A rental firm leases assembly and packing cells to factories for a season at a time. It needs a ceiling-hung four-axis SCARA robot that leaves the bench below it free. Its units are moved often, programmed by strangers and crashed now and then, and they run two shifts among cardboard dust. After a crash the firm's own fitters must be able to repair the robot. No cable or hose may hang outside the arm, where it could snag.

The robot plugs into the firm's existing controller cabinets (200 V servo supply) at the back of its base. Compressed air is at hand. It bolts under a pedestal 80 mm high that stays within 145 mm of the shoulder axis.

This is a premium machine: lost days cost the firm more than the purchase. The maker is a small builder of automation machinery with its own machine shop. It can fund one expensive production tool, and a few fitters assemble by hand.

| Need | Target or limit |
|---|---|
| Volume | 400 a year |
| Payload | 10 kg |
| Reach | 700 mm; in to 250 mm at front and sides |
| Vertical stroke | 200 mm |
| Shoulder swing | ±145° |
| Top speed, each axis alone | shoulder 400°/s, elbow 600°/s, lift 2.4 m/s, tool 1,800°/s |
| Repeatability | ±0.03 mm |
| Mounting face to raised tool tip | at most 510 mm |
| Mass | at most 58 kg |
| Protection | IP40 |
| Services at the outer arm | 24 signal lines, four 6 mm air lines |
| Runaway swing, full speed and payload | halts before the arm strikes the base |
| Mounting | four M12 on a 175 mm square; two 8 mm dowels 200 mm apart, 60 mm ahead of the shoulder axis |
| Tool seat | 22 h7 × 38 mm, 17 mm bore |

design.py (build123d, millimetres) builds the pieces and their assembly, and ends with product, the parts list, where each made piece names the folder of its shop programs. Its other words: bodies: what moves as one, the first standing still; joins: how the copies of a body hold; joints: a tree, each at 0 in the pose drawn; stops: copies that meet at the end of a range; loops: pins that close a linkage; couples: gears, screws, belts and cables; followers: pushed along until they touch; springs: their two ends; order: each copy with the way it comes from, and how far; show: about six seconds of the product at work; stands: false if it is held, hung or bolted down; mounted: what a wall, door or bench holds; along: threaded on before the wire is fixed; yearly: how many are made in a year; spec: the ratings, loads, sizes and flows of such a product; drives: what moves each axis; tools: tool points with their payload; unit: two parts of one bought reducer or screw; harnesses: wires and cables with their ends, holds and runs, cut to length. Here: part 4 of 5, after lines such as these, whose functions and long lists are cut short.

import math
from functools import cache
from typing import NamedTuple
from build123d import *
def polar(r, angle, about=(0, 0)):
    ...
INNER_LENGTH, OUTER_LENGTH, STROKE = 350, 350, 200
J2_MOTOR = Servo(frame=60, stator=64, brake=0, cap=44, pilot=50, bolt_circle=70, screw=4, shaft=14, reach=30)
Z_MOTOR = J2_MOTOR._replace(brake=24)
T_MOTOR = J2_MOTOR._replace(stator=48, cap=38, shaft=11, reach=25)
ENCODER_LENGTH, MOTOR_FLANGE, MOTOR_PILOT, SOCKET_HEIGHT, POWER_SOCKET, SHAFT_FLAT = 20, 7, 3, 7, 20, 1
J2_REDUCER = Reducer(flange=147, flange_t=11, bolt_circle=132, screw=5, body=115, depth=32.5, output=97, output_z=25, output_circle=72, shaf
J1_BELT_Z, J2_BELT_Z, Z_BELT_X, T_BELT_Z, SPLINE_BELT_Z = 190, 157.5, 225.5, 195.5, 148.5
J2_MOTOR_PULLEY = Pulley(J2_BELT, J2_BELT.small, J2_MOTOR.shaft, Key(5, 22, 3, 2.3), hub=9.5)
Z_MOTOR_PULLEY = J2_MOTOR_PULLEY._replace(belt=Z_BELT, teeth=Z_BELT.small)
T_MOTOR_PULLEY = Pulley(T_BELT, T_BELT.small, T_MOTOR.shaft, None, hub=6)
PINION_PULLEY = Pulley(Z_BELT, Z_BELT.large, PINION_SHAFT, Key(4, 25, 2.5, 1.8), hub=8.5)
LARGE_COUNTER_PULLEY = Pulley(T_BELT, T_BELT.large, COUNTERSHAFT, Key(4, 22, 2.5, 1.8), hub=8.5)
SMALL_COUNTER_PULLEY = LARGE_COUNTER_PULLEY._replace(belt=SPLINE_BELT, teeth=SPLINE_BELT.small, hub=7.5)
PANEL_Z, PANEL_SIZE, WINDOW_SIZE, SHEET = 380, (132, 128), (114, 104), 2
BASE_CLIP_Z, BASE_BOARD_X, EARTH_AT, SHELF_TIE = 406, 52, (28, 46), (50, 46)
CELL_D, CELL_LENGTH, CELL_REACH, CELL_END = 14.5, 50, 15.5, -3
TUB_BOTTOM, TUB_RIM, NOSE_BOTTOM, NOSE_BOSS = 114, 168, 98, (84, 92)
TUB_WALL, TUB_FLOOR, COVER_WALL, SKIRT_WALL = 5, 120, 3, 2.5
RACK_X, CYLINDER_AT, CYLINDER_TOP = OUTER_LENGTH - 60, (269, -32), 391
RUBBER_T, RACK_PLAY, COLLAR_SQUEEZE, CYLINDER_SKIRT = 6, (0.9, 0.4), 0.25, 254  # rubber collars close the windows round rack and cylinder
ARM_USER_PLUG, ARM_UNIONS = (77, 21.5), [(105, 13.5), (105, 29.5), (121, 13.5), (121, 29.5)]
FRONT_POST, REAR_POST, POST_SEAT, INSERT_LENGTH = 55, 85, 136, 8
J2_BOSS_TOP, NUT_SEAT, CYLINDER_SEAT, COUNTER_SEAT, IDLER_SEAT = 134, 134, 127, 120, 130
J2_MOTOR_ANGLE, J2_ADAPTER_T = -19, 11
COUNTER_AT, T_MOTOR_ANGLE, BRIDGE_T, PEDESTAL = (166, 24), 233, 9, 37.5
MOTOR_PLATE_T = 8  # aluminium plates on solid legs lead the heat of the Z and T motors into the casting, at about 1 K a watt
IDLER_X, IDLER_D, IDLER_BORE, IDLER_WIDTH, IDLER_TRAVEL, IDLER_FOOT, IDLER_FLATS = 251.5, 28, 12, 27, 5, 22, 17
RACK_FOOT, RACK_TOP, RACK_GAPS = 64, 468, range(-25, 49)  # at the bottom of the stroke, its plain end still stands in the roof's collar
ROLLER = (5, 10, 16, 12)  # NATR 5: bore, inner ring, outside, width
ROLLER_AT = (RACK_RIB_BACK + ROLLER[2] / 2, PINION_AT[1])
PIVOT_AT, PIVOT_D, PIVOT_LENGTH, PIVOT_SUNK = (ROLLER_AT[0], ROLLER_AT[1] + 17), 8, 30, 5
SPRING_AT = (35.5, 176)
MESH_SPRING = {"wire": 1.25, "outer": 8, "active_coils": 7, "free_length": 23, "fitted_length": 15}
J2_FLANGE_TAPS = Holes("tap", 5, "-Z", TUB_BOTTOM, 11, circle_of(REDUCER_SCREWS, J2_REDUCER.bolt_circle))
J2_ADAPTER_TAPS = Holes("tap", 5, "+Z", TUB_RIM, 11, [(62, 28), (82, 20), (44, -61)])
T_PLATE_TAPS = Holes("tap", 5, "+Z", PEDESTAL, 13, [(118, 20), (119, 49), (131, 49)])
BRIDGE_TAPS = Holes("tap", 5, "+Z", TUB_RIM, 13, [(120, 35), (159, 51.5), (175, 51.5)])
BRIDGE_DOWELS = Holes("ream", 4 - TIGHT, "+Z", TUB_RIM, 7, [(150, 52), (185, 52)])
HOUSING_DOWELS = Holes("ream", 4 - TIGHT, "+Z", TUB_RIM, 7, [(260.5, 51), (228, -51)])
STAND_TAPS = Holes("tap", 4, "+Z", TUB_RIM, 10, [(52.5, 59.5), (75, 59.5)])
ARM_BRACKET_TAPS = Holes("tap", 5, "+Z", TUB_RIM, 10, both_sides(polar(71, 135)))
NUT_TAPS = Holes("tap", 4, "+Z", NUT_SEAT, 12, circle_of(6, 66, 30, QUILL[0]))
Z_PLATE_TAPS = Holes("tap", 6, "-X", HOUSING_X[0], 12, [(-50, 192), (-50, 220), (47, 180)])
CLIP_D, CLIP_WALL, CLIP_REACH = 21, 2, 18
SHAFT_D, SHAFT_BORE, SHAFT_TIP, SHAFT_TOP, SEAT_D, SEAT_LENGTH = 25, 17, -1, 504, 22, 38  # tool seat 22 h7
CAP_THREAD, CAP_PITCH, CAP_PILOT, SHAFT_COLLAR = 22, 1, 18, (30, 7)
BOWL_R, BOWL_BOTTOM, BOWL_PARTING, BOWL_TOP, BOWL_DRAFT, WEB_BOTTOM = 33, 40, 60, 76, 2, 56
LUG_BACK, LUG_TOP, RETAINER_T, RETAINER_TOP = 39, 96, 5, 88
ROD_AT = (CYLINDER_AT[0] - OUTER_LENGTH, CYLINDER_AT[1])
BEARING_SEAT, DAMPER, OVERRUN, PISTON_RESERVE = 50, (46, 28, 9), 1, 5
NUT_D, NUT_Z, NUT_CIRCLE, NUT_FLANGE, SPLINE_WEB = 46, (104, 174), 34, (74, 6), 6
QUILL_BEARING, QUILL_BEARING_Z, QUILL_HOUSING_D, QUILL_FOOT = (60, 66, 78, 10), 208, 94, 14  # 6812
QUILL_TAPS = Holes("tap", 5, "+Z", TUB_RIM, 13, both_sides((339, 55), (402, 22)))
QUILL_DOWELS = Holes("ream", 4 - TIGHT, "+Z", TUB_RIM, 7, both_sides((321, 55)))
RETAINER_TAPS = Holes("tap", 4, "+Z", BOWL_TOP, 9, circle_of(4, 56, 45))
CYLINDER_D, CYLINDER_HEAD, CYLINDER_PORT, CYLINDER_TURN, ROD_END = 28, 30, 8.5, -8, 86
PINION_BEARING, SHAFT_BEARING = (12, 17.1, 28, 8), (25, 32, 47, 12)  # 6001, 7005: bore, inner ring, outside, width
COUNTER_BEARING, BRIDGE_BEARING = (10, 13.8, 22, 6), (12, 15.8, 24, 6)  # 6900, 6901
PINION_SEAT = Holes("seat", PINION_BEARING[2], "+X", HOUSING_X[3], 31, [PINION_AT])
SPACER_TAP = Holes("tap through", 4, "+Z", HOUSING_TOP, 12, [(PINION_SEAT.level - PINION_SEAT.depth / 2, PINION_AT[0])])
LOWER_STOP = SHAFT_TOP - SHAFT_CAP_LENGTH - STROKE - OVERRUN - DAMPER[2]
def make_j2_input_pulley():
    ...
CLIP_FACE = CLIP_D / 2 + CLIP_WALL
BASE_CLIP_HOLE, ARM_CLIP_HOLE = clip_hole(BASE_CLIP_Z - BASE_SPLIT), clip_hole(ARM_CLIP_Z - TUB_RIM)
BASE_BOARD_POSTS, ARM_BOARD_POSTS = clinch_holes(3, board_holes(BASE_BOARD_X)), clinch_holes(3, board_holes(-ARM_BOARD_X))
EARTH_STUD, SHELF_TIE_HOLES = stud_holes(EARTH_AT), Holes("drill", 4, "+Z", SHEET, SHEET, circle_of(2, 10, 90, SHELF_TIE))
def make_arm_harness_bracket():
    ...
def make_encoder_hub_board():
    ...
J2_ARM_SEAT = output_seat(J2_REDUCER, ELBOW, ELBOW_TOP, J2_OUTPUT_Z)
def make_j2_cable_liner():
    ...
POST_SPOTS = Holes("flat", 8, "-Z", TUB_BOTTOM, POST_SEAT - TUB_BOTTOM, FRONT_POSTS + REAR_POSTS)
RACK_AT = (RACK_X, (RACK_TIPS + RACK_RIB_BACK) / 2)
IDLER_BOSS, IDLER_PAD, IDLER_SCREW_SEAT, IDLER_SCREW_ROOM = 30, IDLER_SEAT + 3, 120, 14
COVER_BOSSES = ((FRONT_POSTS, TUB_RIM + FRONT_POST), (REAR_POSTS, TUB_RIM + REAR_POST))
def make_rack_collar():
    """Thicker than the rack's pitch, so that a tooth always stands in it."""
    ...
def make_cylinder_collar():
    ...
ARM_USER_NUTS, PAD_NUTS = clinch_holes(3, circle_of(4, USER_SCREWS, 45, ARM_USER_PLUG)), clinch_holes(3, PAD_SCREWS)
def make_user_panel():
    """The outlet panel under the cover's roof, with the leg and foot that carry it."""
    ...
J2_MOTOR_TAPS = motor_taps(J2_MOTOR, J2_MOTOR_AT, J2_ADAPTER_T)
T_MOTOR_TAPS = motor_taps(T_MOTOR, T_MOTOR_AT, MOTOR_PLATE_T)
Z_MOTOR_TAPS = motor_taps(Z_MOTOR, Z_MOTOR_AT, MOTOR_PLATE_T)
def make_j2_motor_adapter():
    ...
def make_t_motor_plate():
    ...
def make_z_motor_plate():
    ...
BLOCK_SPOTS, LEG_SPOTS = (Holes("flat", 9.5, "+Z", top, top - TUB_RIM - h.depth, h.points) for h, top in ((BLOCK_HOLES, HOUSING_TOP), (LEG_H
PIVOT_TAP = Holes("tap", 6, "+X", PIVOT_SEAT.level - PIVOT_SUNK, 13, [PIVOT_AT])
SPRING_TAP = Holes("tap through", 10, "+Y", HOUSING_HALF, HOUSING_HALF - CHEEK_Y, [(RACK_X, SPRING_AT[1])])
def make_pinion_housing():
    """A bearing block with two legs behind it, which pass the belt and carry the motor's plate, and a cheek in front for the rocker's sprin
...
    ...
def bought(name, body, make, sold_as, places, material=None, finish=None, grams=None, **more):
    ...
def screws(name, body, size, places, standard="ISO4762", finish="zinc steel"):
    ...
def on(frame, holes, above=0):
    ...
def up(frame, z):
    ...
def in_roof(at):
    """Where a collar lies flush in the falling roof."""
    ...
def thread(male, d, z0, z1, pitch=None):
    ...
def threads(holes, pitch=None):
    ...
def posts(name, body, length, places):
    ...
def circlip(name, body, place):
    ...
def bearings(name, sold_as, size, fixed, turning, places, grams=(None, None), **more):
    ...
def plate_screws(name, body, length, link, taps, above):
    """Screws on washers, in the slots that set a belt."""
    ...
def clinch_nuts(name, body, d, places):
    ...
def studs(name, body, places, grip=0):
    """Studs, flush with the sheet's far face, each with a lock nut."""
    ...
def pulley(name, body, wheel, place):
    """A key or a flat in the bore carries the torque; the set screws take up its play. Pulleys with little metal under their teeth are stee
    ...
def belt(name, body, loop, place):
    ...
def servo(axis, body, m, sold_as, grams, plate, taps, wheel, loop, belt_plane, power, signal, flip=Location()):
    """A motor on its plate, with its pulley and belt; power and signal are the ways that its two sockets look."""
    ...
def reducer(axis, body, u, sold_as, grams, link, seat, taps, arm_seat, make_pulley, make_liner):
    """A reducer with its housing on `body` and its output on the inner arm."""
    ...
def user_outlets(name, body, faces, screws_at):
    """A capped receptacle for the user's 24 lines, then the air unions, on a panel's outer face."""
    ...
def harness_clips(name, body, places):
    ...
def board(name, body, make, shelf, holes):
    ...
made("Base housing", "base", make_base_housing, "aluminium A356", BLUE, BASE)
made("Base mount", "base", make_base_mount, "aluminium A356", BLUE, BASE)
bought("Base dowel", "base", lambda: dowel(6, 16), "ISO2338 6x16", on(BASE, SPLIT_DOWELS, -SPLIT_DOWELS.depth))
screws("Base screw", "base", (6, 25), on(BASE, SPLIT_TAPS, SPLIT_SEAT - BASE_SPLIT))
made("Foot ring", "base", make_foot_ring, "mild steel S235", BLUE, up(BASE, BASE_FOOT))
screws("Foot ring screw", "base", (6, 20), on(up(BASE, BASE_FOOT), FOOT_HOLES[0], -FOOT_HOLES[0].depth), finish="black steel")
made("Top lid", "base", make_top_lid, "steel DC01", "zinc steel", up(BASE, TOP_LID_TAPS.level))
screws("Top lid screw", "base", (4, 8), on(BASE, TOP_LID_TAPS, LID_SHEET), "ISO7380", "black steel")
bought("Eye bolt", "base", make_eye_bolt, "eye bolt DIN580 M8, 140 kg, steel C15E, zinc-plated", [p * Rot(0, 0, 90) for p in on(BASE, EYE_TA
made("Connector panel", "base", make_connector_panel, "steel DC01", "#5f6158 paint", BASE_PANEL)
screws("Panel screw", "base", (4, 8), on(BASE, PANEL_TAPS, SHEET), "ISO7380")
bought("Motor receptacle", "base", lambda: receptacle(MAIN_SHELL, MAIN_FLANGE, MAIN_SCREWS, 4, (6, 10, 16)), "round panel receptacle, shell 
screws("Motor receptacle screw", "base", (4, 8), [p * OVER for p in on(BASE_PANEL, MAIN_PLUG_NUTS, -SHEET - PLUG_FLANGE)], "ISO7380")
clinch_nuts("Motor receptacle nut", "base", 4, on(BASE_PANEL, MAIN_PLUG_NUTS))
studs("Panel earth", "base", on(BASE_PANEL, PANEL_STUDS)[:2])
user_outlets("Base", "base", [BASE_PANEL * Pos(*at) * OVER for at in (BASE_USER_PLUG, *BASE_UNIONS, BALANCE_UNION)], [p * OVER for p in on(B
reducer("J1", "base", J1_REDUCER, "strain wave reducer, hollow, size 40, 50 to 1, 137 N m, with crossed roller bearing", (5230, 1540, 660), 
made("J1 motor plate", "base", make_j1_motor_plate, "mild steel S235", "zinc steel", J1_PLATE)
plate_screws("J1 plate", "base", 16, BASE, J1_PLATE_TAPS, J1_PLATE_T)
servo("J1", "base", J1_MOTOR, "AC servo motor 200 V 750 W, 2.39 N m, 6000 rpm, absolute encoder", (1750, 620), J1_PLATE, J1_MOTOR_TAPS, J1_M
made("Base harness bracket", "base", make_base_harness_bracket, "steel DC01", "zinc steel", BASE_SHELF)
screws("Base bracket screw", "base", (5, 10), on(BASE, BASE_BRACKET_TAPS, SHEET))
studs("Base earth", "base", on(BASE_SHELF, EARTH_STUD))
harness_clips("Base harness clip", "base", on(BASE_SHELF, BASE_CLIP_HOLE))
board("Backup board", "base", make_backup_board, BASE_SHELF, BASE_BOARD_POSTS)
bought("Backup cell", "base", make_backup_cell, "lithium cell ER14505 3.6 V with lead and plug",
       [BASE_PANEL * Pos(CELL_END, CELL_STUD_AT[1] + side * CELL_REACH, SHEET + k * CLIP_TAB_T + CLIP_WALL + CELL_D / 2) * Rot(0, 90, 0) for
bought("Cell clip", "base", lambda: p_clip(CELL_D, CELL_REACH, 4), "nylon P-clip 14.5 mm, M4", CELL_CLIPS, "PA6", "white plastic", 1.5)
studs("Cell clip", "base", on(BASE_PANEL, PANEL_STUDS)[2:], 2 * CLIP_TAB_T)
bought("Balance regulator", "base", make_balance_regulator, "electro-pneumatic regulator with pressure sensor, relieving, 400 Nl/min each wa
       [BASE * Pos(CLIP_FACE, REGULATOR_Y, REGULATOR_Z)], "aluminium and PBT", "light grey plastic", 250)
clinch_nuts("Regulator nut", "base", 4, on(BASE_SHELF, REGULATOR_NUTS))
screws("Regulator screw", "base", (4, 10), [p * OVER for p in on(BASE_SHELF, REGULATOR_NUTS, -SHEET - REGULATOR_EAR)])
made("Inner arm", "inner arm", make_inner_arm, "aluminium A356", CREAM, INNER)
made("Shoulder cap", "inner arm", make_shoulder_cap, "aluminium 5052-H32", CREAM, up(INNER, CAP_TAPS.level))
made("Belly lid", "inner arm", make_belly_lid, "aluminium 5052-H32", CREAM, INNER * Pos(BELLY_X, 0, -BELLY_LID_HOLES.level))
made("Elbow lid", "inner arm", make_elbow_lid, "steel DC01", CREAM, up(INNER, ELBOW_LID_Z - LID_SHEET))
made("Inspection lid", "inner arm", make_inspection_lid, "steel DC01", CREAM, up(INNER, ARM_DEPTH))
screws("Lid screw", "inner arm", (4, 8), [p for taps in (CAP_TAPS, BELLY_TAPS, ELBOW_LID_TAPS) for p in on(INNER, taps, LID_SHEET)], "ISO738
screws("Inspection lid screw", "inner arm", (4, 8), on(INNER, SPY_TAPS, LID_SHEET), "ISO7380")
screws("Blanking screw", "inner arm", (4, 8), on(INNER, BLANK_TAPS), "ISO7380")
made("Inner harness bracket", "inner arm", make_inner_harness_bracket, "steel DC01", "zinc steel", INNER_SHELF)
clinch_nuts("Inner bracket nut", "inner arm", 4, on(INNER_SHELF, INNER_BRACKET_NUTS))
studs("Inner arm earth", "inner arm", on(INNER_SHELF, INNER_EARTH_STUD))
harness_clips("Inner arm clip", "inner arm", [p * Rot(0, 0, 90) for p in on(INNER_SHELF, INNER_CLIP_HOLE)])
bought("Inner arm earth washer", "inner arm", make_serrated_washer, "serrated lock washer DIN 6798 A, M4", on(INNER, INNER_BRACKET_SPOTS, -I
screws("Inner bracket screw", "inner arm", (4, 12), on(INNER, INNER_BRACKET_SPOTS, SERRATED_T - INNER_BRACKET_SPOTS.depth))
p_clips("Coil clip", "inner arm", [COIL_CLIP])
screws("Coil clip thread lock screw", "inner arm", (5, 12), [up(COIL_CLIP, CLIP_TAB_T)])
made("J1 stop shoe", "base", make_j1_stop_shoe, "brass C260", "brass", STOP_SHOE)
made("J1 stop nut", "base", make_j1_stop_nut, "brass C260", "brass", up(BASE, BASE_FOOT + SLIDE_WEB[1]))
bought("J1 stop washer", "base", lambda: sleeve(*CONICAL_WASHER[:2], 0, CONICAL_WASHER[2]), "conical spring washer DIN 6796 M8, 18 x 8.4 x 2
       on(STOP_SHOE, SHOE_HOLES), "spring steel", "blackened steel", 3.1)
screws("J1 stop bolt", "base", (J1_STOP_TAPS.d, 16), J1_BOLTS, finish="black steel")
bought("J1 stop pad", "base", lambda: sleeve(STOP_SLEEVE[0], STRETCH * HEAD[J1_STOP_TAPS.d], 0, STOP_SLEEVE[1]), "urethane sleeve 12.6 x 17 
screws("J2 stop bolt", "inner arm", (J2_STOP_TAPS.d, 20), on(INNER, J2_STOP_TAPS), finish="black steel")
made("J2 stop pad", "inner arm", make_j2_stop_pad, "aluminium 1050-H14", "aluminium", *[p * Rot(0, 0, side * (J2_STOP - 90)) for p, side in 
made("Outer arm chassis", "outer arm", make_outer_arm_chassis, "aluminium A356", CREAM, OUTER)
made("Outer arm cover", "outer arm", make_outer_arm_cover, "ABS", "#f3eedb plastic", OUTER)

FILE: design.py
bought("Cover insert", "outer arm", lambda: sleeve(5, 4, -INSERT_LENGTH, 0), f"INSERT M4x{INSERT_LENGTH}", [OUTER * Pos(*p, z) * OVER for at, z in COVER_BOSSES for p in at])
for end, (at, z) in zip(("Front", "Rear"), COVER_BOSSES):
    posts(f"{end} cover post", "outer arm", z - TUB_RIM, [OUTER * Pos(*p, z) * OVER for p in at])
screws("Cover screw", "outer arm", (4, 40), on(OUTER, POST_SPOTS, -POST_SPOTS.depth))
made("Rack collar", "outer arm", make_rack_collar, "rubber NBR", "black rubber", OUTER * Pos(*RACK_AT, TUB_FLOOR - RUBBER_T), in_roof(RACK_AT))
made("Cylinder collar", "outer arm", make_cylinder_collar, "rubber NBR", "black rubber", up(BALANCE, CYLINDER_SKIRT))
made("User panel", "outer arm", make_user_panel, "steel DC01", CREAM, ARM_PANEL)
screws("User panel screw", "outer arm", (4, 10), on(OUTER, STAND_TAPS, SHEET))
clinch_nuts("Roof nut", "outer arm", 3, [p * OVER for p in on(ARM_PANEL, PAD_NUTS, -SHEET)])
screws("Roof screw", "outer arm", (3, 8), on(ARM_PANEL, PAD_NUTS, COVER_WALL), "ISO7380")
user_outlets("Arm", "outer arm", [ARM_PANEL * Pos(*at, SHEET) for at in (ARM_USER_PLUG, *ARM_UNIONS)], on(ARM_PANEL, ARM_USER_NUTS, PLUG_FLANGE))
made("Arm harness bracket", "outer arm", make_arm_harness_bracket, "steel DC01", "zinc steel", ARM_SHELF)
screws("Arm bracket screw", "outer arm", (5, 10), on(OUTER, ARM_BRACKET_TAPS, SHEET))
studs("Outer arm earth", "outer arm", on(ARM_SHELF, EARTH_STUD))
harness_clips("Outer arm clip", "outer arm", on(ARM_SHELF, ARM_CLIP_HOLE))
board("Encoder hub board", "outer arm", make_encoder_hub_board, ARM_SHELF, ARM_BOARD_POSTS)
reducer("J2", "outer arm", J2_REDUCER, "strain wave reducer, hollow, size 32, 30 to 1, 54 N m, with crossed roller bearing", (3050, 900, 400), OUTER, TUB_BOTTOM, J2_FLANGE_TAPS, J2_ARM_SEAT, make_j2_input_pulley, make_j2_cable_liner)
made("J2 motor adapter", "outer arm", make_j2_motor_adapter, "aluminium 6061-T6", "anodised aluminium", J2_PLATE)
plate_screws("J2 adapter", "outer arm", 20, OUTER, J2_ADAPTER_TAPS, J2_ADAPTER_T)
servo("J2", "outer arm", J2_MOTOR, "AC servo motor 200 V 400 W, 1.27 N m, 6000 rpm, absolute encoder", (850, 280), J2_PLATE, J2_MOTOR_TAPS, J2_MOTOR_PULLEY, J2_LOOP, up(OUTER, J2_BELT_Z), 180, 200)

# Z drive
made("Pinion housing", "outer arm", make_pinion_housing, "aluminium 6061-T6", "anodised aluminium", OUTER)
bought("Housing dowel", "outer arm", lambda: dowel(4, 12), "ISO2338 4x12", on(OUTER, HOUSING_DOWELS, -HOUSING_DOWELS.depth))
screws("Housing screw", "outer arm", (5, 50), on(OUTER, BLOCK_SPOTS, -BLOCK_SPOTS.depth))
screws("Housing leg screw", "outer arm", (5, 30), on(OUTER, LEG_SPOTS, -LEG_SPOTS.depth))
made("Pinion shaft", "pinion", make_pinion_shaft, "alloy steel 42CrMo4", "blackened steel", PINION)
bearings("Pinion bearing", "BEARING 6001", PINION_BEARING, "outer arm", "pinion", [up(PINION, x) for x in (PINION_SEAT.level - PINION_BEARING[3], CIRCLIP_X)])
made("Bearing spacer", "outer arm", make_bearing_spacer, "free-cutting steel 11SMnPb30", "blackened steel", up(PINION, CIRCLIP_X + PINION_BEARING[3]))
screws("Spacer set screw", "outer arm", (4, 10), on(OUTER, SPACER_TAP, -1.05), "ISO4026", "black steel")
circlip("Circlip", "pinion", up(PINION, CIRCLIP_X - 1))
pulley("Pinion pulley", "pinion", PINION_PULLEY, up(PINION, Z_BELT_X))
made("Z motor plate", "outer arm", make_z_motor_plate, "aluminium 6061-T6", "aluminium", Z_PLATE)
plate_screws("Z plate", "outer arm", 20, OUTER, Z_PLATE_TAPS, MOTOR_PLATE_T)
servo("Z", "outer arm", Z_MOTOR, "AC servo motor 200 V 400 W, 1.27 N m, 6000 rpm, absolute encoder, 24 V power-off brake 2 N m", (850, 300, 420), Z_PLATE, Z_MOTOR_TAPS, Z_MOTOR_PULLEY, Z_LOOP, up(ALONG, Z_BELT_X), -90, 0, OVER)
made("Rack rocker", "rocker", make_rack_rocker, "steel C45", "blackened steel", OUTER)
bought("Pivot screw", "outer arm", make_pivot_screw, f"shoulder screw {PIVOT_D} x {PIVOT_LENGTH}, M6, ISO 7379, 12.9", on(OUTER, PIVOT_TAP), "alloy steel 12.9", "blackened steel", 19, threads=[thread(True, 6, -2.6, -11)])
RACK_ROLLER, ROLLER_UNIT = ALONG * Pos(*ROLLER_AT, RACK_X), "yoke track roller NATR 5 PP, 5 x 16 x 12, sealed needle bearing"
bought("Rack roller inner ring", "rocker", lambda: inner_ring(*ROLLER), ROLLER_UNIT, [up(RACK_ROLLER, -ROLLER[3] / 2)], "bearing steel", "bright steel", 5)
bought("Rack roller", "rack roller", lambda: outer_ring(*ROLLER[:3], ROLLER[3] - 1), ROLLER_UNIT, [up(RACK_ROLLER, (1 - ROLLER[3]) / 2)], "bearing steel", "bright steel", 10)
bought("Roller pin", "rocker", lambda: dowel(ROLLER[0], 22), "hardened dowel pin ISO 8734 5 x 22", [up(RACK_ROLLER, -11)], "hardened steel", "bright steel", 3.4)
made("Mesh spring", "outer arm", make_mesh_spring, "spring steel", "bright steel", *on(OUTER, SPRING_POCKET, -SPRING_POCKET.depth))
SPRING_END = SPRING_AT[0] + MESH_SPRING["fitted_length"]
screws("Spring screw", "outer arm", (10, 8), on(OUTER, SPRING_TAP, SPRING_END + 8 - SPRING_TAP.level), "ISO4026", "black steel")
CYLINDER = f"round air cylinder 25 x {STROKE + 2 * PISTON_RESERVE}, low friction, plain rear cap, short rod end, 10 bar"
bought("Balance cylinder", "outer arm", make_balance_cylinder, CYLINDER, [BALANCE], "stainless steel 304 and aluminium", "stainless steel", 260,
       threads=[thread(True, 22, CYLINDER_SEAT, CYLINDER_SEAT - 22, 1.5), *threads(CYLINDER_PORT_TAP, 0.907)])
bought("Piston rod", "carriage", make_piston_rod, CYLINDER, [SLIDE * Pos(*ROD_AT)], "stainless steel", "chrome", 200, threads=[thread(True, 10, ROD_END, ROD_END + 17, 1.25)])
bought("Rod nut", "carriage", lambda: nut(10, 16, 5), "ISO4035 M10x1.25", [SLIDE * Pos(*ROD_AT, ROD_END + 10)])
bought("Cylinder nut", "outer arm", lambda: nut(22, 30, 8), "cylinder nose nut M22x1.5", [OUTER * Pos(*CYLINDER_AT, TUB_BOTTOM - 8)], "steel", "zinc steel", 24, threads=[thread(False, 22, 0, 8, 1.5)])
bought("Cylinder elbow", "outer arm", make_cylinder_elbow, "push-in elbow G1/8 for 6 mm tube, 10 bar", on(BALANCE, CYLINDER_PORT_TAP), "brass and PBT", "black plastic", 12, threads=[thread(True, 9.73, 0, -6, 0.907)])
bought("Upper damper", "outer arm", lambda: sleeve(*DAMPER[:2], 0, DAMPER[2]), "urethane stop ring 46 x 28 x 9", [up(NOSE, NOSE_BOTTOM - DAMPER[2])], "TPU", "black rubber", 11)

# T drive
SPLINE_NUT = "rotary ball spline nut 25, 70 long, 15 kN static, with support bearings back to back, 10 kN static"
bought("Spline outer ring", "outer arm", make_spline_outer_ring, SPLINE_NUT, [NOSE], "bearing steel", "bright steel", 360)
bought("Spline nut", "spline nut", make_spline_nut, SPLINE_NUT, [NOSE], "bearing steel", "bright steel", 680, threads=threads(NUT_THREADS))
screws("Spline flange screw", "outer arm", (4, 16), on(OUTER, NUT_TAPS, NUT_FLANGE[1]))
made("Spline pulley", "spline nut", make_spline_pulley, "aluminium 6061-T6", "black anodised aluminium", NOSE)
screws("Spline pulley screw", "spline nut", (4, 12), on(NOSE, NUT_THREADS, SPLINE_WEB), finish="black steel")
bearings("Quill bearing", "deep groove ball bearing 6812, 60 x 78 x 10, sealed, clearance C2, 10.6 kN static", QUILL_BEARING, "outer arm", "spline nut", [up(NOSE, QUILL_BEARING_Z)], (64, 40), material="bearing steel", finish="bright steel")
made("Quill housing", "outer arm", make_quill_housing, "aluminium 6061-T6", "anodised aluminium", OUTER)
bought("Quill dowel", "outer arm", lambda: dowel(4, 12), "ISO2338 4x12", on(OUTER, QUILL_DOWELS, -QUILL_DOWELS.depth))
screws("Quill screw", "outer arm", (5, 25), on(OUTER, QUILL_TAPS, QUILL_FOOT), finish="black steel")
bought("Upper spline nut", "spline nut", make_upper_spline_nut, "flanged ball spline nut 25, 42 x 60, flange 62, 15 kN static, matched to its shaft", [NOSE], "bearing steel", "bright steel", 480)
made("Stop collar", "spline nut", make_stop_collar, "aluminium 6061-T6", "black anodised aluminium", NOSE)
screws("Upper nut screw", "spline nut", (4, 20), on(NOSE, COLLAR_SPOTS, -COLLAR_SPOTS.depth), finish="black steel")  # tightened once the shaft has lined up the tracks of both nuts
bought("Lower damper", "spline nut", lambda: sleeve(*DAMPER[:2], 0, DAMPER[2]), "urethane stop ring 46 x 28 x 9", [up(NOSE, LOWER_STOP)], "TPU", "black rubber", 11)
belt("Spline belt", "outer arm", SPLINE_LOOP, up(OUTER, SPLINE_BELT_Z))
IDLER_UNIT = f"smooth belt idler {IDLER_D} x {IDLER_WIDTH}, bore {IDLER_BORE}, on two ball bearings"
bought("Idler sleeve", "outer arm", lambda: sleeve(20, IDLER_BORE, *IDLER_Z), IDLER_UNIT, [IDLER], "bearing steel", "bright steel", 30)
bought("Idler roller", "idler", lambda: sleeve(IDLER_D, 20.1, IDLER_Z[0] + 0.5, IDLER_Z[1] - 0.5), IDLER_UNIT, [IDLER], "bearing steel", "bright steel", 55)
made("Idler axle", "outer arm", make_idler_axle, "free-cutting steel 11SMnPb30", "blackened steel", IDLER)
circlip("Idler circlip", "outer arm", up(IDLER, IDLER_Z[1]))
plate_screws("Idler", "outer arm", 20, IDLER, AXLE_TAP, IDLER_SEAT - IDLER_SCREW_SEAT)
made("Countershaft", "countershaft", make_countershaft, "alloy steel 42CrMo4", "blackened steel", COUNTER)
bearings("Countershaft bearing", "BEARING 6900", COUNTER_BEARING, "outer arm", "countershaft", [up(COUNTER, COUNTER_SEAT)])
bearings("Bridge bearing", "BEARING 6901", BRIDGE_BEARING, "outer arm", "countershaft", [up(COUNTER, TUB_RIM)])
pulley("Small counter pulley", "countershaft", SMALL_COUNTER_PULLEY, up(COUNTER, SPLINE_BELT_Z) * OVER)
pulley("Large counter pulley", "countershaft", LARGE_COUNTER_PULLEY, up(COUNTER, T_BELT_Z) * OVER)
made("Countershaft bridge", "outer arm", make_countershaft_bridge, "aluminium 6061-T6", "anodised aluminium", BRIDGE)
bought("Bridge dowel", "outer arm", lambda: dowel(4, 12), "ISO2338 4x12", on(OUTER, BRIDGE_DOWELS, -BRIDGE_DOWELS.depth))
screws("Bridge screw", "outer arm", (5, 20), on(OUTER, BRIDGE_TAPS, BRIDGE_T))
made("T motor plate", "outer arm", make_t_motor_plate, "aluminium 6061-T6", "aluminium", T_PLATE)
plate_screws("T plate", "outer arm", 20, BRIDGE, T_PLATE_TAPS, MOTOR_PLATE_T)
servo("T", "outer arm", T_MOTOR, "AC servo motor 200 V 200 W, 0.64 N m, 6000 rpm, absolute encoder, short shaft", (560, 180), T_PLATE, T_MOTOR_TAPS, T_MOTOR_PULLEY, T_LOOP, up(OUTER, T_BELT_Z), 0, 180)

# Sliding group
made("Travelling bracket", "carriage", make_travelling_bracket, "aluminium A356", CREAM, SLIDE)

made("Rack", "carriage", make_rack, "alloy steel 42CrMo4", "blackened steel", SLIDE * Pos(RACK_OFFSET, 0, 0))
screws("Rack screw", "carriage", (5, 20), on(SLIDE, LUG_HOLES), finish="black steel")
bought("Floating joint", "carriage", make_floating_joint, "floating rod joint M10x1.25 to M8", [SLIDE * Pos(*ROD_AT)], "steel", "blackened steel", 70,
       threads=[thread(False, 10, ROD_END + 10, ROD_END - 1, 1.25), thread(True, 8, RACK_FOOT, WEB_BOTTOM - 11)])
bought("Joint nut", "carriage", lambda: lock_nut(8), "ISO7040 M8", [SLIDE * Pos(*ROD_AT, WEB_BOTTOM) * OVER])
bearings("Shaft bearing", "angular contact ball bearing 7005, 25 x 47 x 12, sealed, of a pair preloaded back to back", SHAFT_BEARING, "carriage", "shaft",
         [up(SLIDE, BEARING_SEAT + k * SHAFT_BEARING[3]) for k in range(2)], (56, 29), material="bearing steel", finish="bright steel")
made("Bearing retainer", "carriage", make_bearing_retainer, "free-cutting steel 11SMnPb30", "blackened steel", SLIDE)
screws("Retainer screw", "carriage", (4, 12), on(SLIDE, RETAINER_TAPS, RETAINER_T))
bought("Spline shaft", "shaft", make_spline_shaft, "hollow ball spline shaft 25 x 505, hardened and ground, ends to drawing", [SLIDE], "bearing steel", "bright steel", 960,
       threads=[thread(True, SHAFT_D, SHAFT_TIP + SEAT_LENGTH, BEARING_SEAT + 1, 1.5), thread(True, CAP_THREAD, CAP_Z + CAP_PILOT, SHAFT_TOP, CAP_PITCH)])
bought("Shaft locknut", "shaft", make_shaft_locknut, "self-locking bearing nut M25x1.5, 38 across", [up(SLIDE, BEARING_SEAT) * OVER], "steel", "bright steel", 36, threads=[thread(False, SHAFT_D, 0, LOCKNUT_T, 1.5)])
CAP = up(SLIDE, CAP_Z)
made("Shaft cap", "shaft", make_shaft_cap, "free-cutting steel 11SMnPb30", "nickel", CAP)
screws("Cap clamp screw", "shaft", (4, 16), on(CAP, SHAFT_CAP[2]), finish="black steel")


def placed(name):
    shape = PARTS[name].make()
    return [place * shape for place in PARTS[name].places]


if __name__ == "__main__":
    assembly = Compound(children=[
        *placed("Base housing"),  # Base housing
        *placed("Base mount"),  # Base mount
        *placed("Base dowel"),  # Base dowel
        *placed("Base screw"),  # Base screw
        *placed("Foot ring"),  # Foot ring
        *placed("Foot ring screw"),  # Foot ring screw
        *placed("Top lid"),  # Top lid
        *placed("Top lid screw"),  # Top lid screw
        *placed("Eye bolt"),  # Eye bolt
        *placed("Connector panel"),  # Connector panel
        *placed("Panel screw"),  # Panel screw
        *placed("Motor receptacle"),  # Motor receptacle
        *placed("Motor receptacle screw"),  # Motor receptacle screw
        *placed("Motor receptacle nut"),  # Motor receptacle nut
        *placed("Panel earth stud"),  # Panel earth stud
        *placed("Panel earth nut"),  # Panel earth nut
        *placed("Base user receptacle"),  # Base user receptacle
        *placed("Base dust cap"),  # Base dust cap
        *placed("Base user receptacle screw"),  # Base user receptacle screw
        *placed("Base user receptacle nut"),  # Base user receptacle nut
        *placed("Base air union"),  # Base air union
        *placed("Base union nut"),  # Base union nut
        *placed("J1 reducer housing"),  # J1 reducer housing
        *placed("J1 lip seal"),  # J1 lip seal
        *placed("J1 flexspline output"),  # J1 flexspline output
        *placed("J1 wave generator"),  # J1 wave generator
        *placed("J1 flange screw"),  # J1 flange screw
        *placed("J1 output screw"),  # J1 output screw
        *placed("J1 input pulley"),  # J1 input pulley
        *placed("J1 input screw"),  # J1 input screw
        *placed("J1 cable liner"),  # J1 cable liner
        *placed("J1 liner screw"),  # J1 liner screw
        *placed("J1 O-ring"),  # J1 O-ring
        *placed("J1 motor plate"),  # J1 motor plate
        *placed("J1 plate washer"),  # J1 plate washer
        *placed("J1 plate screw"),  # J1 plate screw
        *placed("J1 motor stator"),  # J1 motor stator
        *placed("J1 motor rotor"),  # J1 motor rotor
        *placed("J1 encoder"),  # J1 encoder
        *placed("J1 motor screw"),  # J1 motor screw
        *placed("J1 motor pulley"),  # J1 motor pulley
        *placed("J1 motor pulley set screw"),  # J1 motor pulley set screw
        *placed("J1 motor pulley key"),  # J1 motor pulley key
        *placed("J1 belt"),  # J1 belt
        *placed("Base harness bracket"),  # Base harness bracket
        *placed("Base bracket screw"),  # Base bracket screw
        *placed("Base earth stud"),  # Base earth stud
        *placed("Base earth nut"),  # Base earth nut
        *placed("Base harness clip"),  # Base harness clip
        *placed("Base harness clip screw"),  # Base harness clip screw
        *placed("Base harness clip nut"),  # Base harness clip nut
        *placed("Backup board post"),  # Backup board post
        *placed("Backup board"),  # Backup board
        *placed("Backup board screw"),  # Backup board screw
        *placed("Backup cell"),  # Backup cell
        *placed("Cell clip"),  # Cell clip
        *placed("Cell clip stud"),  # Cell clip stud
        *placed("Cell clip nut"),  # Cell clip nut
        *placed("Balance regulator"),  # Balance regulator
        *placed("Regulator nut"),  # Regulator nut
        *placed("Regulator screw"),  # Regulator screw
        *placed("Inner arm"),  # Inner arm
        *placed("Shoulder cap"),  # Shoulder cap
        *placed("Belly lid"),  # Belly lid
        *placed("Elbow lid"),  # Elbow lid
        *placed("Inspection lid"),  # Inspection lid
        *placed("Lid screw"),  # Lid screw
        *placed("Inspection lid screw"),  # Inspection lid screw
        *placed("Blanking screw"),  # Blanking screw
        *placed("Inner harness bracket"),  # Inner harness bracket
        *placed("Inner bracket nut"),  # Inner bracket nut
        *placed("Inner arm earth stud"),  # Inner arm earth stud
        *placed("Inner arm earth nut"),  # Inner arm earth nut
        *placed("Inner arm clip"),  # Inner arm clip
        *placed("Inner arm clip screw"),  # Inner arm clip screw
        *placed("Inner arm clip nut"),  # Inner arm clip nut
        *placed("Inner arm earth washer"),  # Inner arm earth washer
        *placed("Inner bracket screw"),  # Inner bracket screw
        *placed("Coil clip"),  # Coil clip
        *placed("Coil clip thread lock screw"),  # Coil clip thread lock screw
        *placed("J1 stop shoe"),  # J1 stop shoe
        *placed("J1 stop nut"),  # J1 stop nut
        *placed("J1 stop washer"),  # J1 stop washer
        *placed("J1 stop bolt"),  # J1 stop bolt
        *placed("J1 stop pad"),  # J1 stop pad
        *placed("J2 stop bolt"),  # J2 stop bolt
        *placed("J2 stop pad"),  # J2 stop pad
        *placed("Outer arm chassis"),  # Outer arm chassis
        *placed("Outer arm cover"),  # Outer arm cover
        *placed("Cover insert"),  # Cover insert
        *placed("Front cover post"),  # Front cover post
        *placed("Rear cover post"),  # Rear cover post
        *placed("Cover screw"),  # Cover screw
        *placed("Rack collar"),  # Rack collar
        *placed("Cylinder collar"),  # Cylinder collar
        *placed("User panel"),  # User panel
        *placed("User panel screw"),  # User panel screw
        *placed("Roof nut"),  # Roof nut
        *placed("Roof screw"),  # Roof screw
        *placed("Arm user receptacle"),  # Arm user receptacle
        *placed("Arm dust cap"),  # Arm dust cap
        *placed("Arm user receptacle screw"),  # Arm user receptacle screw
        *placed("Arm user receptacle nut"),  # Arm user receptacle nut
        *placed("Arm air union"),  # Arm air union
        *placed("Arm union nut"),  # Arm union nut
        *placed("Arm harness bracket"),  # Arm harness bracket
        *placed("Arm bracket screw"),  # Arm bracket screw
        *placed("Outer arm earth stud"),  # Outer arm earth stud
        *placed("Outer arm earth nut"),  # Outer arm earth nut
        *placed("Outer arm clip"),  # Outer arm clip
        *placed("Outer arm clip screw"),  # Outer arm clip screw
        *placed("Outer arm clip nut"),  # Outer arm clip nut
        *placed("Encoder hub board post"),  # Encoder hub board post
        *placed("Encoder hub board"),  # Encoder hub board
        *placed("Encoder hub board screw"),  # Encoder hub board screw
        *placed("J2 reducer housing"),  # J2 reducer housing
        *placed("J2 lip seal"),  # J2 lip seal
        *placed("J2 flexspline output"),  # J2 flexspline output
        *placed("J2 wave generator"),  # J2 wave generator
        *placed("J2 flange screw"),  # J2 flange screw
        *placed("J2 output screw"),  # J2 output screw
        *placed("J2 input pulley"),  # J2 input pulley
        *placed("J2 input screw"),  # J2 input screw
        *placed("J2 cable liner"),  # J2 cable liner
        *placed("J2 liner screw"),  # J2 liner screw
        *placed("J2 O-ring"),  # J2 O-ring
        *placed("J2 motor adapter"),  # J2 motor adapter
        *placed("J2 adapter washer"),  # J2 adapter washer
        *placed("J2 adapter screw"),  # J2 adapter screw
        *placed("J2 motor stator"),  # J2 motor stator
        *placed("J2 motor rotor"),  # J2 motor rotor
        *placed("J2 encoder"),  # J2 encoder
        *placed("J2 motor screw"),  # J2 motor screw
        *placed("J2 motor pulley"),  # J2 motor pulley
        *placed("J2 motor pulley set screw"),  # J2 motor pulley set screw
        *placed("J2 motor pulley key"),  # J2 motor pulley key
        *placed("J2 belt"),  # J2 belt
        *placed("Pinion housing"),  # Pinion housing
        *placed("Housing dowel"),  # Housing dowel
        *placed("Housing screw"),  # Housing screw
        *placed("Housing leg screw"),  # Housing leg screw
        *placed("Pinion shaft"),  # Pinion shaft
        *placed("Pinion bearing outer ring"),  # Pinion bearing outer ring
        *placed("Pinion bearing inner ring"),  # Pinion bearing inner ring
        *placed("Bearing spacer"),  # Bearing spacer
        *placed("Spacer set screw"),  # Spacer set screw
        *placed("Circlip"),  # Circlip
        *placed("Pinion pulley"),  # Pinion pulley
        *placed("Pinion pulley set screw"),  # Pinion pulley set screw
        *placed("Pinion pulley key"),  # Pinion pulley key
        *placed("Z motor plate"),  # Z motor plate
        *placed("Z plate washer"),  # Z plate washer
        *placed("Z plate screw"),  # Z plate screw
        *placed("Z motor stator"),  # Z motor stator
        *placed("Z motor rotor"),  # Z motor rotor
        *placed("Z brake"),  # Z brake
        *placed("Z encoder"),  # Z encoder
        *placed("Z motor screw"),  # Z motor screw
        *placed("Z motor pulley"),  # Z motor pulley
        *placed("Z motor pulley set screw"),  # Z motor pulley set screw
        *placed("Z motor pulley key"),  # Z motor pulley key
        *placed("Z belt"),  # Z belt
        *placed("Rack rocker"),  # Rack rocker
        *placed("Pivot screw"),  # Pivot screw
        *placed("Rack roller inner ring"),  # Rack roller inner ring
        *placed("Rack roller"),  # Rack roller
        *placed("Roller pin"),  # Roller pin
        *placed("Mesh spring"),  # Mesh spring
        *placed("Spring screw"),  # Spring screw
        *placed("Balance cylinder"),  # Balance cylinder
        *placed("Piston rod"),  # Piston rod
        *placed("Rod nut"),  # Rod nut
        *placed("Cylinder nut"),  # Cylinder nut
        *placed("Cylinder elbow"),  # Cylinder elbow
        *placed("Upper damper"),  # Upper damper
        *placed("Spline outer ring"),  # Spline outer ring
        *placed("Spline nut"),  # Spline nut
        *placed("Spline flange screw"),  # Spline flange screw
        *placed("Spline pulley"),  # Spline pulley
        *placed("Spline pulley screw"),  # Spline pulley screw
        *placed("Quill bearing outer ring"),  # Quill bearing outer ring
        *placed("Quill bearing inner ring"),  # Quill bearing inner ring
        *placed("Quill housing"),  # Quill housing
        *placed("Quill dowel"),  # Quill dowel
        *placed("Quill screw"),  # Quill screw
        *placed("Upper spline nut"),  # Upper spline nut
        *placed("Stop collar"),  # Stop collar
        *placed("Upper nut screw"),  # Upper nut screw
        *placed("Lower damper"),  # Lower damper
        *placed("Spline belt"),  # Spline belt
        *placed("Idler sleeve"),  # Idler sleeve
        *placed("Idler roller"),  # Idler roller
        *placed("Idler axle"),  # Idler axle
        *placed("Idler circlip"),  # Idler circlip
        *placed("Idler washer"),  # Idler washer
        *placed("Idler screw"),  # Idler screw
        *placed("Countershaft"),  # Countershaft
        *placed("Countershaft bearing outer ring"),  # Countershaft bearing outer ring
        *placed("Countershaft bearing inner ring"),  # Countershaft bearing inner ring
        *placed("Bridge bearing outer ring"),  # Bridge bearing outer ring
        *placed("Bridge bearing inner ring"),  # Bridge bearing inner ring
        *placed("Small counter pulley"),  # Small counter pulley
        *placed("Small counter pulley set screw"),  # Small counter pulley set screw
        *placed("Small counter pulley key"),  # Small counter pulley key
        *placed("Large counter pulley"),  # Large counter pulley
        *placed("Large counter pulley set screw"),  # Large counter pulley set screw
        *placed("Large counter pulley key"),  # Large counter pulley key
        *placed("Countershaft bridge"),  # Countershaft bridge
        *placed("Bridge dowel"),  # Bridge dowel
        *placed("Bridge screw"),  # Bridge screw
        *placed("T motor plate"),  # T motor plate
        *placed("T plate washer"),  # T plate washer
        *placed("T plate screw"),  # T plate screw
        *placed("T motor stator"),  # T motor stator
        *placed("T motor rotor"),  # T motor rotor
        *placed("T encoder"),  # T encoder
        *placed("T motor screw"),  # T motor screw
        *placed("T motor pulley"),  # T motor pulley
        *placed("T motor pulley set screw"),  # T motor pulley set screw
        *placed("T belt"),  # T belt
        *placed("Travelling bracket"),  # Travelling bracket
        *placed("Rack"),  # Rack
        *placed("Rack screw"),  # Rack screw
        *placed("Floating joint"),  # Floating joint
        *placed("Joint nut"),  # Joint nut
        *placed("Shaft bearing outer ring"),  # Shaft bearing outer ring
        *placed("Shaft bearing inner ring"),  # Shaft bearing inner ring
        *placed("Bearing retainer"),  # Bearing retainer
        *placed("Retainer screw"),  # Retainer screw
        *placed("Spline shaft"),  # Spline shaft
        *placed("Shaft locknut"),  # Shaft locknut
        *placed("Shaft cap"),  # Shaft cap
        *placed("Cap clamp screw"),  # Cap clamp screw
    ])


def copies(*names):
    return [c for n in names for c in ([f"{n}-{k + 1}" for k in range(len(PARTS[n].places))] if n in PARTS else [n])]


def point(frame, x=0, y=0, z=0):
    return [round(v, 4) for v in (frame * Pos(x, y, z)).position]


def way(frame, x=0, y=0, z=0):
    return [round(v, 7) for v in (frame * Pos(x, y, z)).position - frame.position]


def place_of(copy):
    name, _, k = copy.rpartition("-")
    return PARTS[name].places[int(k) - 1]


# ---- Order of assembly
ABOVE, BELOW, AHEAD, BEHIND, LEFT = [0, 0, 1], [0, 0, -1], way(OUTER, 1), way(OUTER, -1), way(OUTER, y=1)


def put(side, *names, travel=300):
    return [{"put": copies(*names), "from": side, "travel": travel}]


def stack(side, *names, travel=300):
    return [step for name in names for step in put(side, name, travel=travel)]


def drive_in(*names, travel=200, side=1):
    """Each piece goes in along its own axis."""
    return [step for name in names for step in put(way(place_of(copies(name)[0]), z=side), name, travel=travel)]


def group(name, *steps):
    return [{"group": name, "steps": sum(steps, [])}]


def bearing(name, k):
    return f"{name} outer ring-{k}", f"{name} inner ring-{k}"


def laid_round(name):
    return [{"put": copies(name), "in_place": "wound"}]  # an endless belt: it is slipped slack over its pulleys, then tightened


def keyed_on(side, name):
    key = drive_in(f"{name} key", travel=10) if f"{name} key" in PARTS else []
    return key + put(side, name) + drive_in(*copies(f"{name} set screw"), travel=15)


def motor_group(axis, plate=None):
    shaft_end = way(place_of(f"{axis} motor stator-1"), z=-1)
    unit = [f"{axis} {part}" for part in ("motor stator", "motor rotor", "brake", "encoder") if f"{axis} {part}" in PARTS]
    return group(f"{axis} motor", put(ABOVE, *unit), keyed_on(shaft_end, f"{axis} motor pulley"), put(shaft_end, plate), drive_in(f"{axis} motor screw"))


def reducer_steps(axis):
    unit = [f"{axis} {part}" for part in ("reducer housing", "lip seal", "flexspline output", "wave generator")]
    return group(f"{axis} reducer", put(ABOVE, *unit), stack(ABOVE, f"{axis} input pulley", f"{axis} input screw")) + stack(BELOW, f"@{axis} reducer", f"{axis} flange screw")


def outlet_steps(name):
    return drive_in(f"{name} user receptacle nut", f"{name} user receptacle", f"{name} user receptacle screw", f"{name} dust cap", f"{name} air union") + drive_in(f"{name} union nut", side=-1)


def shelf_steps(bracket, board_name, earth):
    return put(ABOVE, bracket) + stack(BELOW, f"{board_name} post", f"{earth} stud") + stack(ABOVE, board_name, f"{board_name} screw", f"{earth} nut")


def clip_steps(clip):
    """The clip is closed round the harness once that is laid."""
    return drive_in(*[name for name in (clip, f"{clip} screw", f"{clip} nut") if name in PARTS], travel=12)


Z_DRIVE = group(
    "Z drive", put(ABOVE, "Pinion housing"),
    group("pinion", put(AHEAD, "Pinion shaft"), put(BEHIND, *bearing("Pinion bearing", 1)), put(BEHIND, "Bearing spacer"), put(BEHIND, *bearing("Pinion bearing", 2)), put(BEHIND, "Circlip")),
    put(AHEAD, "@pinion"), drive_in("Spacer set screw"), put(AHEAD, "Rack"),
    group("rocker", put(ABOVE, "Rack rocker"), put(LEFT, "Rack roller", "Rack roller inner ring"), put(AHEAD, "Roller pin")),
    stack(AHEAD, "@rocker", "Pivot screw"), stack(LEFT, "Mesh spring", "Spring screw"), keyed_on(BEHIND, "Pinion pulley"),
    motor_group("Z", "Z motor plate"), put(BEHIND, "@Z motor"), laid_round("Z belt"), stack(BEHIND, "Z plate washer", "Z plate screw"))
SLIDING_GROUP = group(
    "shaft", put(ABOVE, "Travelling bracket"), put(ABOVE, *bearing("Shaft bearing", 1)), put(ABOVE, *bearing("Shaft bearing", 2)), put(ABOVE, "Spline shaft"),
    put(BELOW, "Shaft locknut"), stack(ABOVE, "Bearing retainer", "Retainer screw", travel=480))
OUTER_ARM = group(
    "outer arm", stack(ABOVE, "Outer arm chassis", "Housing dowel", "Bridge dowel", "Quill dowel", "Rack collar-1"), reducer_steps("J2"), put(BELOW, "Upper damper"),
    group("hub", put(ABOVE, "Spline pulley"), put(ABOVE, *bearing("Quill bearing", 1))),
    put(ABOVE, "Spline outer ring", "Spline nut"), stack(ABOVE, "Spline flange screw", "@hub", "Spline pulley screw", "Upper spline nut", "Stop collar", "Upper nut screw", "Lower damper"),
    group("countershaft", put(ABOVE, "Countershaft"), keyed_on(BELOW, "Small counter pulley"), put(BELOW, *bearing("Countershaft bearing", 1)), put(ABOVE, *bearing("Bridge bearing", 1))),
    put(ABOVE, "@countershaft"), laid_round("Spline belt"),
    group("idler", put(ABOVE, "Idler axle"), put(ABOVE, "Idler sleeve", "Idler roller"), put(ABOVE, "Idler circlip")), put(ABOVE, "@idler"), stack(BELOW, "Idler washer", "Idler screw"),
    stack(ABOVE, "Countershaft bridge", "Bridge screw", "Quill housing", "Quill screw"),
    Z_DRIVE, stack(ABOVE, "@Z drive", "Housing screw", "Housing leg screw", travel=400),
    group("cylinder", put(ABOVE, "Balance cylinder", "Piston rod"), put(BELOW, "Cylinder collar"), drive_in("Cylinder elbow")), put(ABOVE, "@cylinder"), stack(BELOW, "Cylinder nut", "Rod nut", "Floating joint"),
    keyed_on(ABOVE, "Large counter pulley"),
    motor_group("J2", "J2 motor adapter"), put(ABOVE, "@J2 motor"), laid_round("J2 belt"), stack(ABOVE, "J2 adapter washer", "J2 adapter screw"),
    motor_group("T", "T motor plate"), put(ABOVE, "@T motor"), laid_round("T belt"), stack(ABOVE, "T plate washer", "T plate screw"),
    SLIDING_GROUP, stack(BELOW, "@shaft", "Joint nut", travel=520), drive_in("Rack screw"), put(ABOVE, "Shaft cap"), drive_in("Cap clamp screw"),
    group("arm shelf", shelf_steps("Arm harness bracket", "Encoder hub board", "Outer arm earth")), stack(ABOVE, "@arm shelf", "Arm bracket screw"),
    group("user panel", put(ABOVE, "User panel"), put(BELOW, "Roof nut"), outlet_steps("Arm")), stack(ABOVE, "@user panel", "User panel screw"))
INNER_ARM = group(
    "inner arm", stack(ABOVE, "Inner arm", "J1 O-ring", "J2 O-ring", "Inspection lid", "Inspection lid screw", "J2 stop bolt", "J2 stop pad"),
    stack(BELOW, "J1 cable liner", "J1 liner screw", "J2 cable liner", "J2 liner screw", "Blanking screw"))
FOOT = group("foot", stack(ABOVE, "Foot ring", "J1 stop nut"), stack(BELOW, "J1 stop shoe", "J1 stop washer", "J1 stop bolt", "J1 stop pad"))
ORDER = sum([
    stack(ABOVE, "Base housing", "Base dowel"), FOOT, stack(BELOW, "Eye bolt", "@foot", "Foot ring screw"), reducer_steps("J1"),
    motor_group("J1", "J1 motor plate"), put(ABOVE, "@J1 motor"), laid_round("J1 belt"), stack(ABOVE, "J1 plate washer", "J1 plate screw"),
    group("base shelf", shelf_steps("Base harness bracket", "Backup board", "Base earth"), drive_in("Regulator nut"), put(way(BASE, -1), "Balance regulator"), drive_in("Regulator screw")),
    stack(ABOVE, "@base shelf", "Base bracket screw"),
    INNER_ARM, stack(BELOW, "@inner arm", "J1 output screw"), OUTER_ARM, put(ABOVE, "@outer arm"), put(BELOW, "J2 output screw"),
    group("inner shelf", stack(ABOVE, "Inner harness bracket", "Inner bracket nut"), put(BELOW, "Inner arm earth stud"), put(ABOVE, "Inner arm earth nut"), clip_steps("Inner arm clip")),
    [{"put": ["@inner shelf"], "path": [way(INNER, z=8), way(INNER, -96), way(INNER, z=-100)]}], stack(BELOW, "Inner arm earth washer", "Inner bracket screw"),
    [{"put": copies("Coil clip"), "path": [way(INNER, z=-20), way(INNER, -22, -13), way(INNER, z=-100)]}], put(BELOW, "Coil clip thread lock screw"),
    *map(clip_steps, ("Outer arm clip", "Base harness clip")), stack(ABOVE, "Base mount", "Base screw"),
    group("connector panel", put(ABOVE, "Connector panel"), drive_in("Panel earth stud", "Cell clip stud", side=-1), drive_in("Motor receptacle nut", "Motor receptacle", "Motor receptacle screw"),
          outlet_steps("Base"), drive_in(*copies("Cell clip"), "Backup cell", "Cell clip nut", "Panel earth nut")),
    stack(way(BASE, -1), "@connector panel", "Panel screw"),
    stack(BELOW, "Shoulder cap", "Belly lid", "Elbow lid", "Lid screw"), stack(ABOVE, "Top lid", "Top lid screw"),
    group("cover", stack(BELOW, "Outer arm cover", "Cover insert", "Front cover post", "Rear cover post"), drive_in("Rack collar-2", travel=30)),
    stack(ABOVE, "@cover", "Roof screw", travel=400), put(BELOW, "Cover screw"),
], [])

# ---- Wiring. The controller is a cabinet of its own: everything below comes from it through the motor receptacle.
# 200 V three-phase, from four servo stages behind the stop circuit's contactors: J1 4 A (12 peak) on AWG18, J2 and Z 2.6 A (8 peak) on AWG20, T 1.6 A (5 peak) on AWG22.
# 24 V 0.45 A, from the brake output: Z brake, which closes when the stop circuit opens. 24 V 0.13 A, with set point and monitor: balance regulator and its pressure sensor.
# 5 V 0.4 A and one RS-485 pair, from the encoder port: backup board (J1 encoder), then hub board (J2, Z and T encoders). 3.6 V 0.4 mA, from two cells: the encoders' turn counters.
# Earth: a wire of its own to each motor, the base, the connector panel and both arms, so that none is earthed through a bearing.
# The bus's screen runs from pin 31 through both boards to every encoder's case, and is bonded to the frame at a post of each board.
# A stop first brakes the axes under power; once the contactors drop, their back contacts short the phases through resistors, which brakes J1 and J2 without power.
# Wires and hoses lie loose and greased in a braided sleeve at each joint. Under each liner the bundle is coiled round the axis like a clock spring, with its hoses heat-set to that shape.
# The coil winds and unwinds, so only a part of the swing is left to twist the stretch in the liner. The clips are closed with the arm straight and the coils at rest.
# For the user: four hoses, and 24 lines in three screened 600 V cables, whose screens are earthed at both panels.
# Both panels and the arm harness are pinned and tested on the bench, and meet in latched plug pairs. The arm harness's plugs pass the liners one after another.
# Unplugged, the connector panel comes right off the hanging robot: the regulator and the J1 belt's tension screws (by a ball-ended key) are reached through the window.
HOSE, BUS_CABLE = {"kind": "PU hose 6x4", "d": 6}, {"kind": "6x0.08 screened twisted-pair torsion robot cable", "d": 3.6}  # the screen's drain wire counts as a core
BUS_TRUNK, TRUNK_SUPPLY = BUS_CABLE | {"d": 4.2}, "0.25 mm2"  # from the receptacle to the hub board, a heavier pair carries the encoders' 5 V
USER_CABLE, USER_CABLES = {"kind": "8x0.08 PTFE screened twisted-pair torsion robot cable 600 V", "d": 4.6}, (1, 2, 3)
J1_FREE, J2_FREE, BELLY_RUN = 735, 655, 180
# The coils at rest, from the base's side on: angle, radius, height
J1_COIL = ((0, 8, 68), (20, 24, 49), (50, 42, 41), (90, 52, 41), (135, 55, 43), (180, 55, 45), (225, 55, 47), (280, 55, 48), (330, 66, 48))
J2_COIL = ((215, 50, 60), (260, 45, 59), (305, 45, 56), (350, 45, 51), (395, 45, 46), (440, 45, 41), (485, 45, 37), (530, 45, 35), (575, 45, 35), (620, 45, 35), (660, 42, 35), (695, 32, 40), (720, 19, 50), (735, 6, 70))
BUS = (("+5V", "red"), ("GND", "black"), ("SD+", "blue"), ("SD-", "white"), ("SCREEN", "grey"), ("VBAT", "brown"))
USER_COLOURS = ("white", "brown", "grey", "pink", "blue", "red", "black", "violet")
PHASES = (("U", "red"), ("V", "white"), ("W", "black"), ("PE", "green-yellow"))
MOTOR_WIRES = (("J1", 18, 4), ("J2", 20, 2.6), ("Z", 20, 2.6), ("T", 22, 1.6))


def plug(copy, by, at, out, row=(0, 1, 0), **more):
    frame = place_of(copy)
    return {"on": copy, "by": by, "at": point(frame, *at), "out": way(frame, *out), "row": way(frame, *row), **more}


def power_plug(axis, m):
    return plug(f"{axis} motor stator-1", f"Micro-Fit 2x{3 if m.brake else 2}", (m.frame / 2 + SOCKET_HEIGHT, 0, POWER_SOCKET if m.brake else m.stator - 10), (1, 0, 0), keyed="marked, and reaches its own motor only")


def encoder_plug(axis, m):
    return plug(f"{axis} encoder-1", "JST XA 6", (m.cap / 2 + SOCKET_HEIGHT, 0, ENCODER_LENGTH / 2), (1, 0, 0))


def panel_plug(name, panel, by):
    """The contacts snap into the receptacle from behind, on the bench."""
    return plug(f"{name}-1", by, (0, 0, -PLUG_BACK), (0, 0, -1), drawn=f"{name}-1", fitted_in_place=True) | {"on": f"{panel}-1"}


def inline(frame, at, ways, side, mates, row=(0, 1, 0), **more):
    """One half of an upright plug pair; side 1 is the upper half. No two pairs that reach each other have the same number of ways."""
    return {"by": f"Micro-Fit 2x{ways}", "at": point(frame, *at), "out": way(frame, z=side), "row": way(frame, *row), "mates": mates, **more}


def union(name, k):
    return plug(f"{name} air union-{k}", "fitting", (0, 0, -UNION_BACK), (0, 0, -1))


def header(name, ref):
    return {"board": f"{name} board-1", "ref": ref, "keyed": "6-way plugs all carry the encoder bus, 2-way plugs a cell, pin for pin; no other plug fits a board"}


def clipped(clip, screw="screw"):
    frame = place_of(f"{clip}-1")
    return {"by": f"{clip}-1", "at": point(frame, -CLIP_REACH, 0, CLIP_FACE), "along": way(frame, y=1), "after": f"{clip} {screw}-1"}


def hold(frame, at, along, **more):
    return {"at": point(frame, *at), "along": way(frame, *along), **more}


def led(frame, *points):
    return [point(frame, *p) for p in points]


def coiled(about, coil):
    return led(INNER, *[(*polar(r, angle, about[0]), z) for angle, r, z in coil])


def bus_cable(start, end, amps, pins=range(1, 7), cable=BUS_CABLE, cores=BUS):
    return cable | {"from": start, "to": end, "cores": [[net, str(pin), str(k), colour, amps if k < 3 else 0.02] for k, ((net, colour), pin) in enumerate(zip(cores, pins), 1)]}


def bus_trunk(start, end, amps, pins=range(1, 7)):
    supply = [(net, f"{colour} {TRUNK_SUPPLY}") for net, colour in BUS[:2]]
    return bus_cable(start, end, amps, pins, BUS_TRUNK, (*supply, *BUS[2:]))


def encoder_lead(axis, m, socket_on, after, *route, **holds):
    return {"name": f"{axis} encoder lead", "after": after, "ends": {"board": socket_on, "encoder": encoder_plug(axis, m)}, "holds": holds,
            "runs": [["board", *route, "encoder"]], "cables": [bus_cable("board", "encoder", 0.1)]}


CELL_PLUGS = {1: (-68, 44, 350), 2: (-68, 46, 372)}


def cell_plug(k, side, mates):
    return {"by": "JST SM 2", "at": point(BASE, *CELL_PLUGS[k]), "out": way(BASE, side), "row": way(BASE, y=1), "mates": mates, "keyed": "wired alike, so either will do"}


def cell_lead(k):
    return {"name": f"Cell lead {k}", "after": "Base screw-1",
            "ends": {"cell": plug(f"Backup cell-{k}", "lead", (-CELL_D / 2, 0, CELL_LENGTH - 3), (-1, 0, 0)), "plug": cell_plug(k, -1, f"Cell harness.cell{k}")},
            "runs": [["cell", 32, "plug"]],
            "wires": [[f"CELL{k}", "cell.1", "plug.1", "AWG26 red", 0.001], ["GND", "cell.2", "plug.2", "AWG26 black", 0.001]]}


CELL_HARNESS = {
    "name": "Cell harness", "after": "Base bracket screw-1",
    "ends": {**{f"cell{k}": cell_plug(k, 1, f"Cell lead {k}.plug") for k in CELL_PLUGS}, **{f"board{k}": header("Backup", f"J{k + 3}") for k in CELL_PLUGS}},
    "holds": {"shelf": hold(BASE_SHELF, (*SHELF_TIE, SHEET + 1.8), (1, 0, 0), tie="Base harness bracket-1")},
    "runs": [["board1", 70, *led(BASE, (68, 28, 312), (66, 48, 296)), "shelf"], ["board2", 100, *led(BASE, (72, 4, 318), (72, 34, 312), (66, 49, 296)), "shelf"],
             *[["shelf", 185, *led(BASE, (36, 56, 305), (22, 60, z + 14), (-22, y + 12, z + 16)), f"cell{k}"] for k, (_, y, z) in CELL_PLUGS.items()]],
    "wires": [[net, f"cell{k}.{pin}", f"board{k}.{pin}", f"AWG26 {colour}", 0.001] for k in CELL_PLUGS for pin, net, colour in ((1, f"CELL{k}", "red"), (2, "GND", "black"))],
}
POWER_PAIR, BUS_PAIR = (-18, 46, 396), (-38, 22, 396)
BASE_USER_PAIRS = {k: (-50 + 12 * k, -56, 402) for k in USER_CABLES}
ARM_USER_PAIRS = {k: (-36 + 12 * k, 54, 240) for k in USER_CABLES}
# Net, pin of the motor receptacle, far end, wire and current
MOTOR_LINES = [(f"{axis} {phase}", 4 * n + k, f"{axis}.{k}", f"AWG{gauge} PTFE torsion flex 600 V {colour}", amps * (k < 4))
               for n, (axis, gauge, amps) in enumerate(MOTOR_WIRES) for k, (phase, colour) in enumerate(PHASES, 1)]
EARTH_WIRE = "AWG18 PTFE torsion flex 600 V green-yellow"
ARM_LINES = [*MOTOR_LINES[4:], ("BRAKE+", 17, "Z.5", "AWG24 PTFE torsion flex 600 V yellow", 0.45), ("BRAKE-", 18, "Z.6", "AWG24 PTFE torsion flex 600 V blue", 0.45),
             *[(f"PE {end}", pin, f"{end}_earth.1", EARTH_WIRE, 0) for end, pin in (("base", 19), ("inner", 29), ("outer", 30))]]


def user_wires():
    lines = [[f"USER{8 * k - 8 + n}", f"receptacle.{8 * k - 8 + n}", f"pair{k}.{n}", f"AWG28 PTFE 600 V {colour}", 0.3] for k in USER_CABLES for n, colour in enumerate(USER_COLOURS, 1)]
    return lines + [["USER SCREEN", f"pair{k}.9", "screens.1", "AWG26 PTFE 600 V green"] for k in USER_CABLES]


def user_cable(k):
    cores = [[f"USER{8 * k - 8 + n}", str(n), str(n), colour, 0.3] for n, colour in enumerate(USER_COLOURS, 1)]
    return USER_CABLE | {"from": f"user_in{k}", "to": f"user_out{k}", "cores": [*cores, ["USER SCREEN", "9", "9", "green", 0]]}
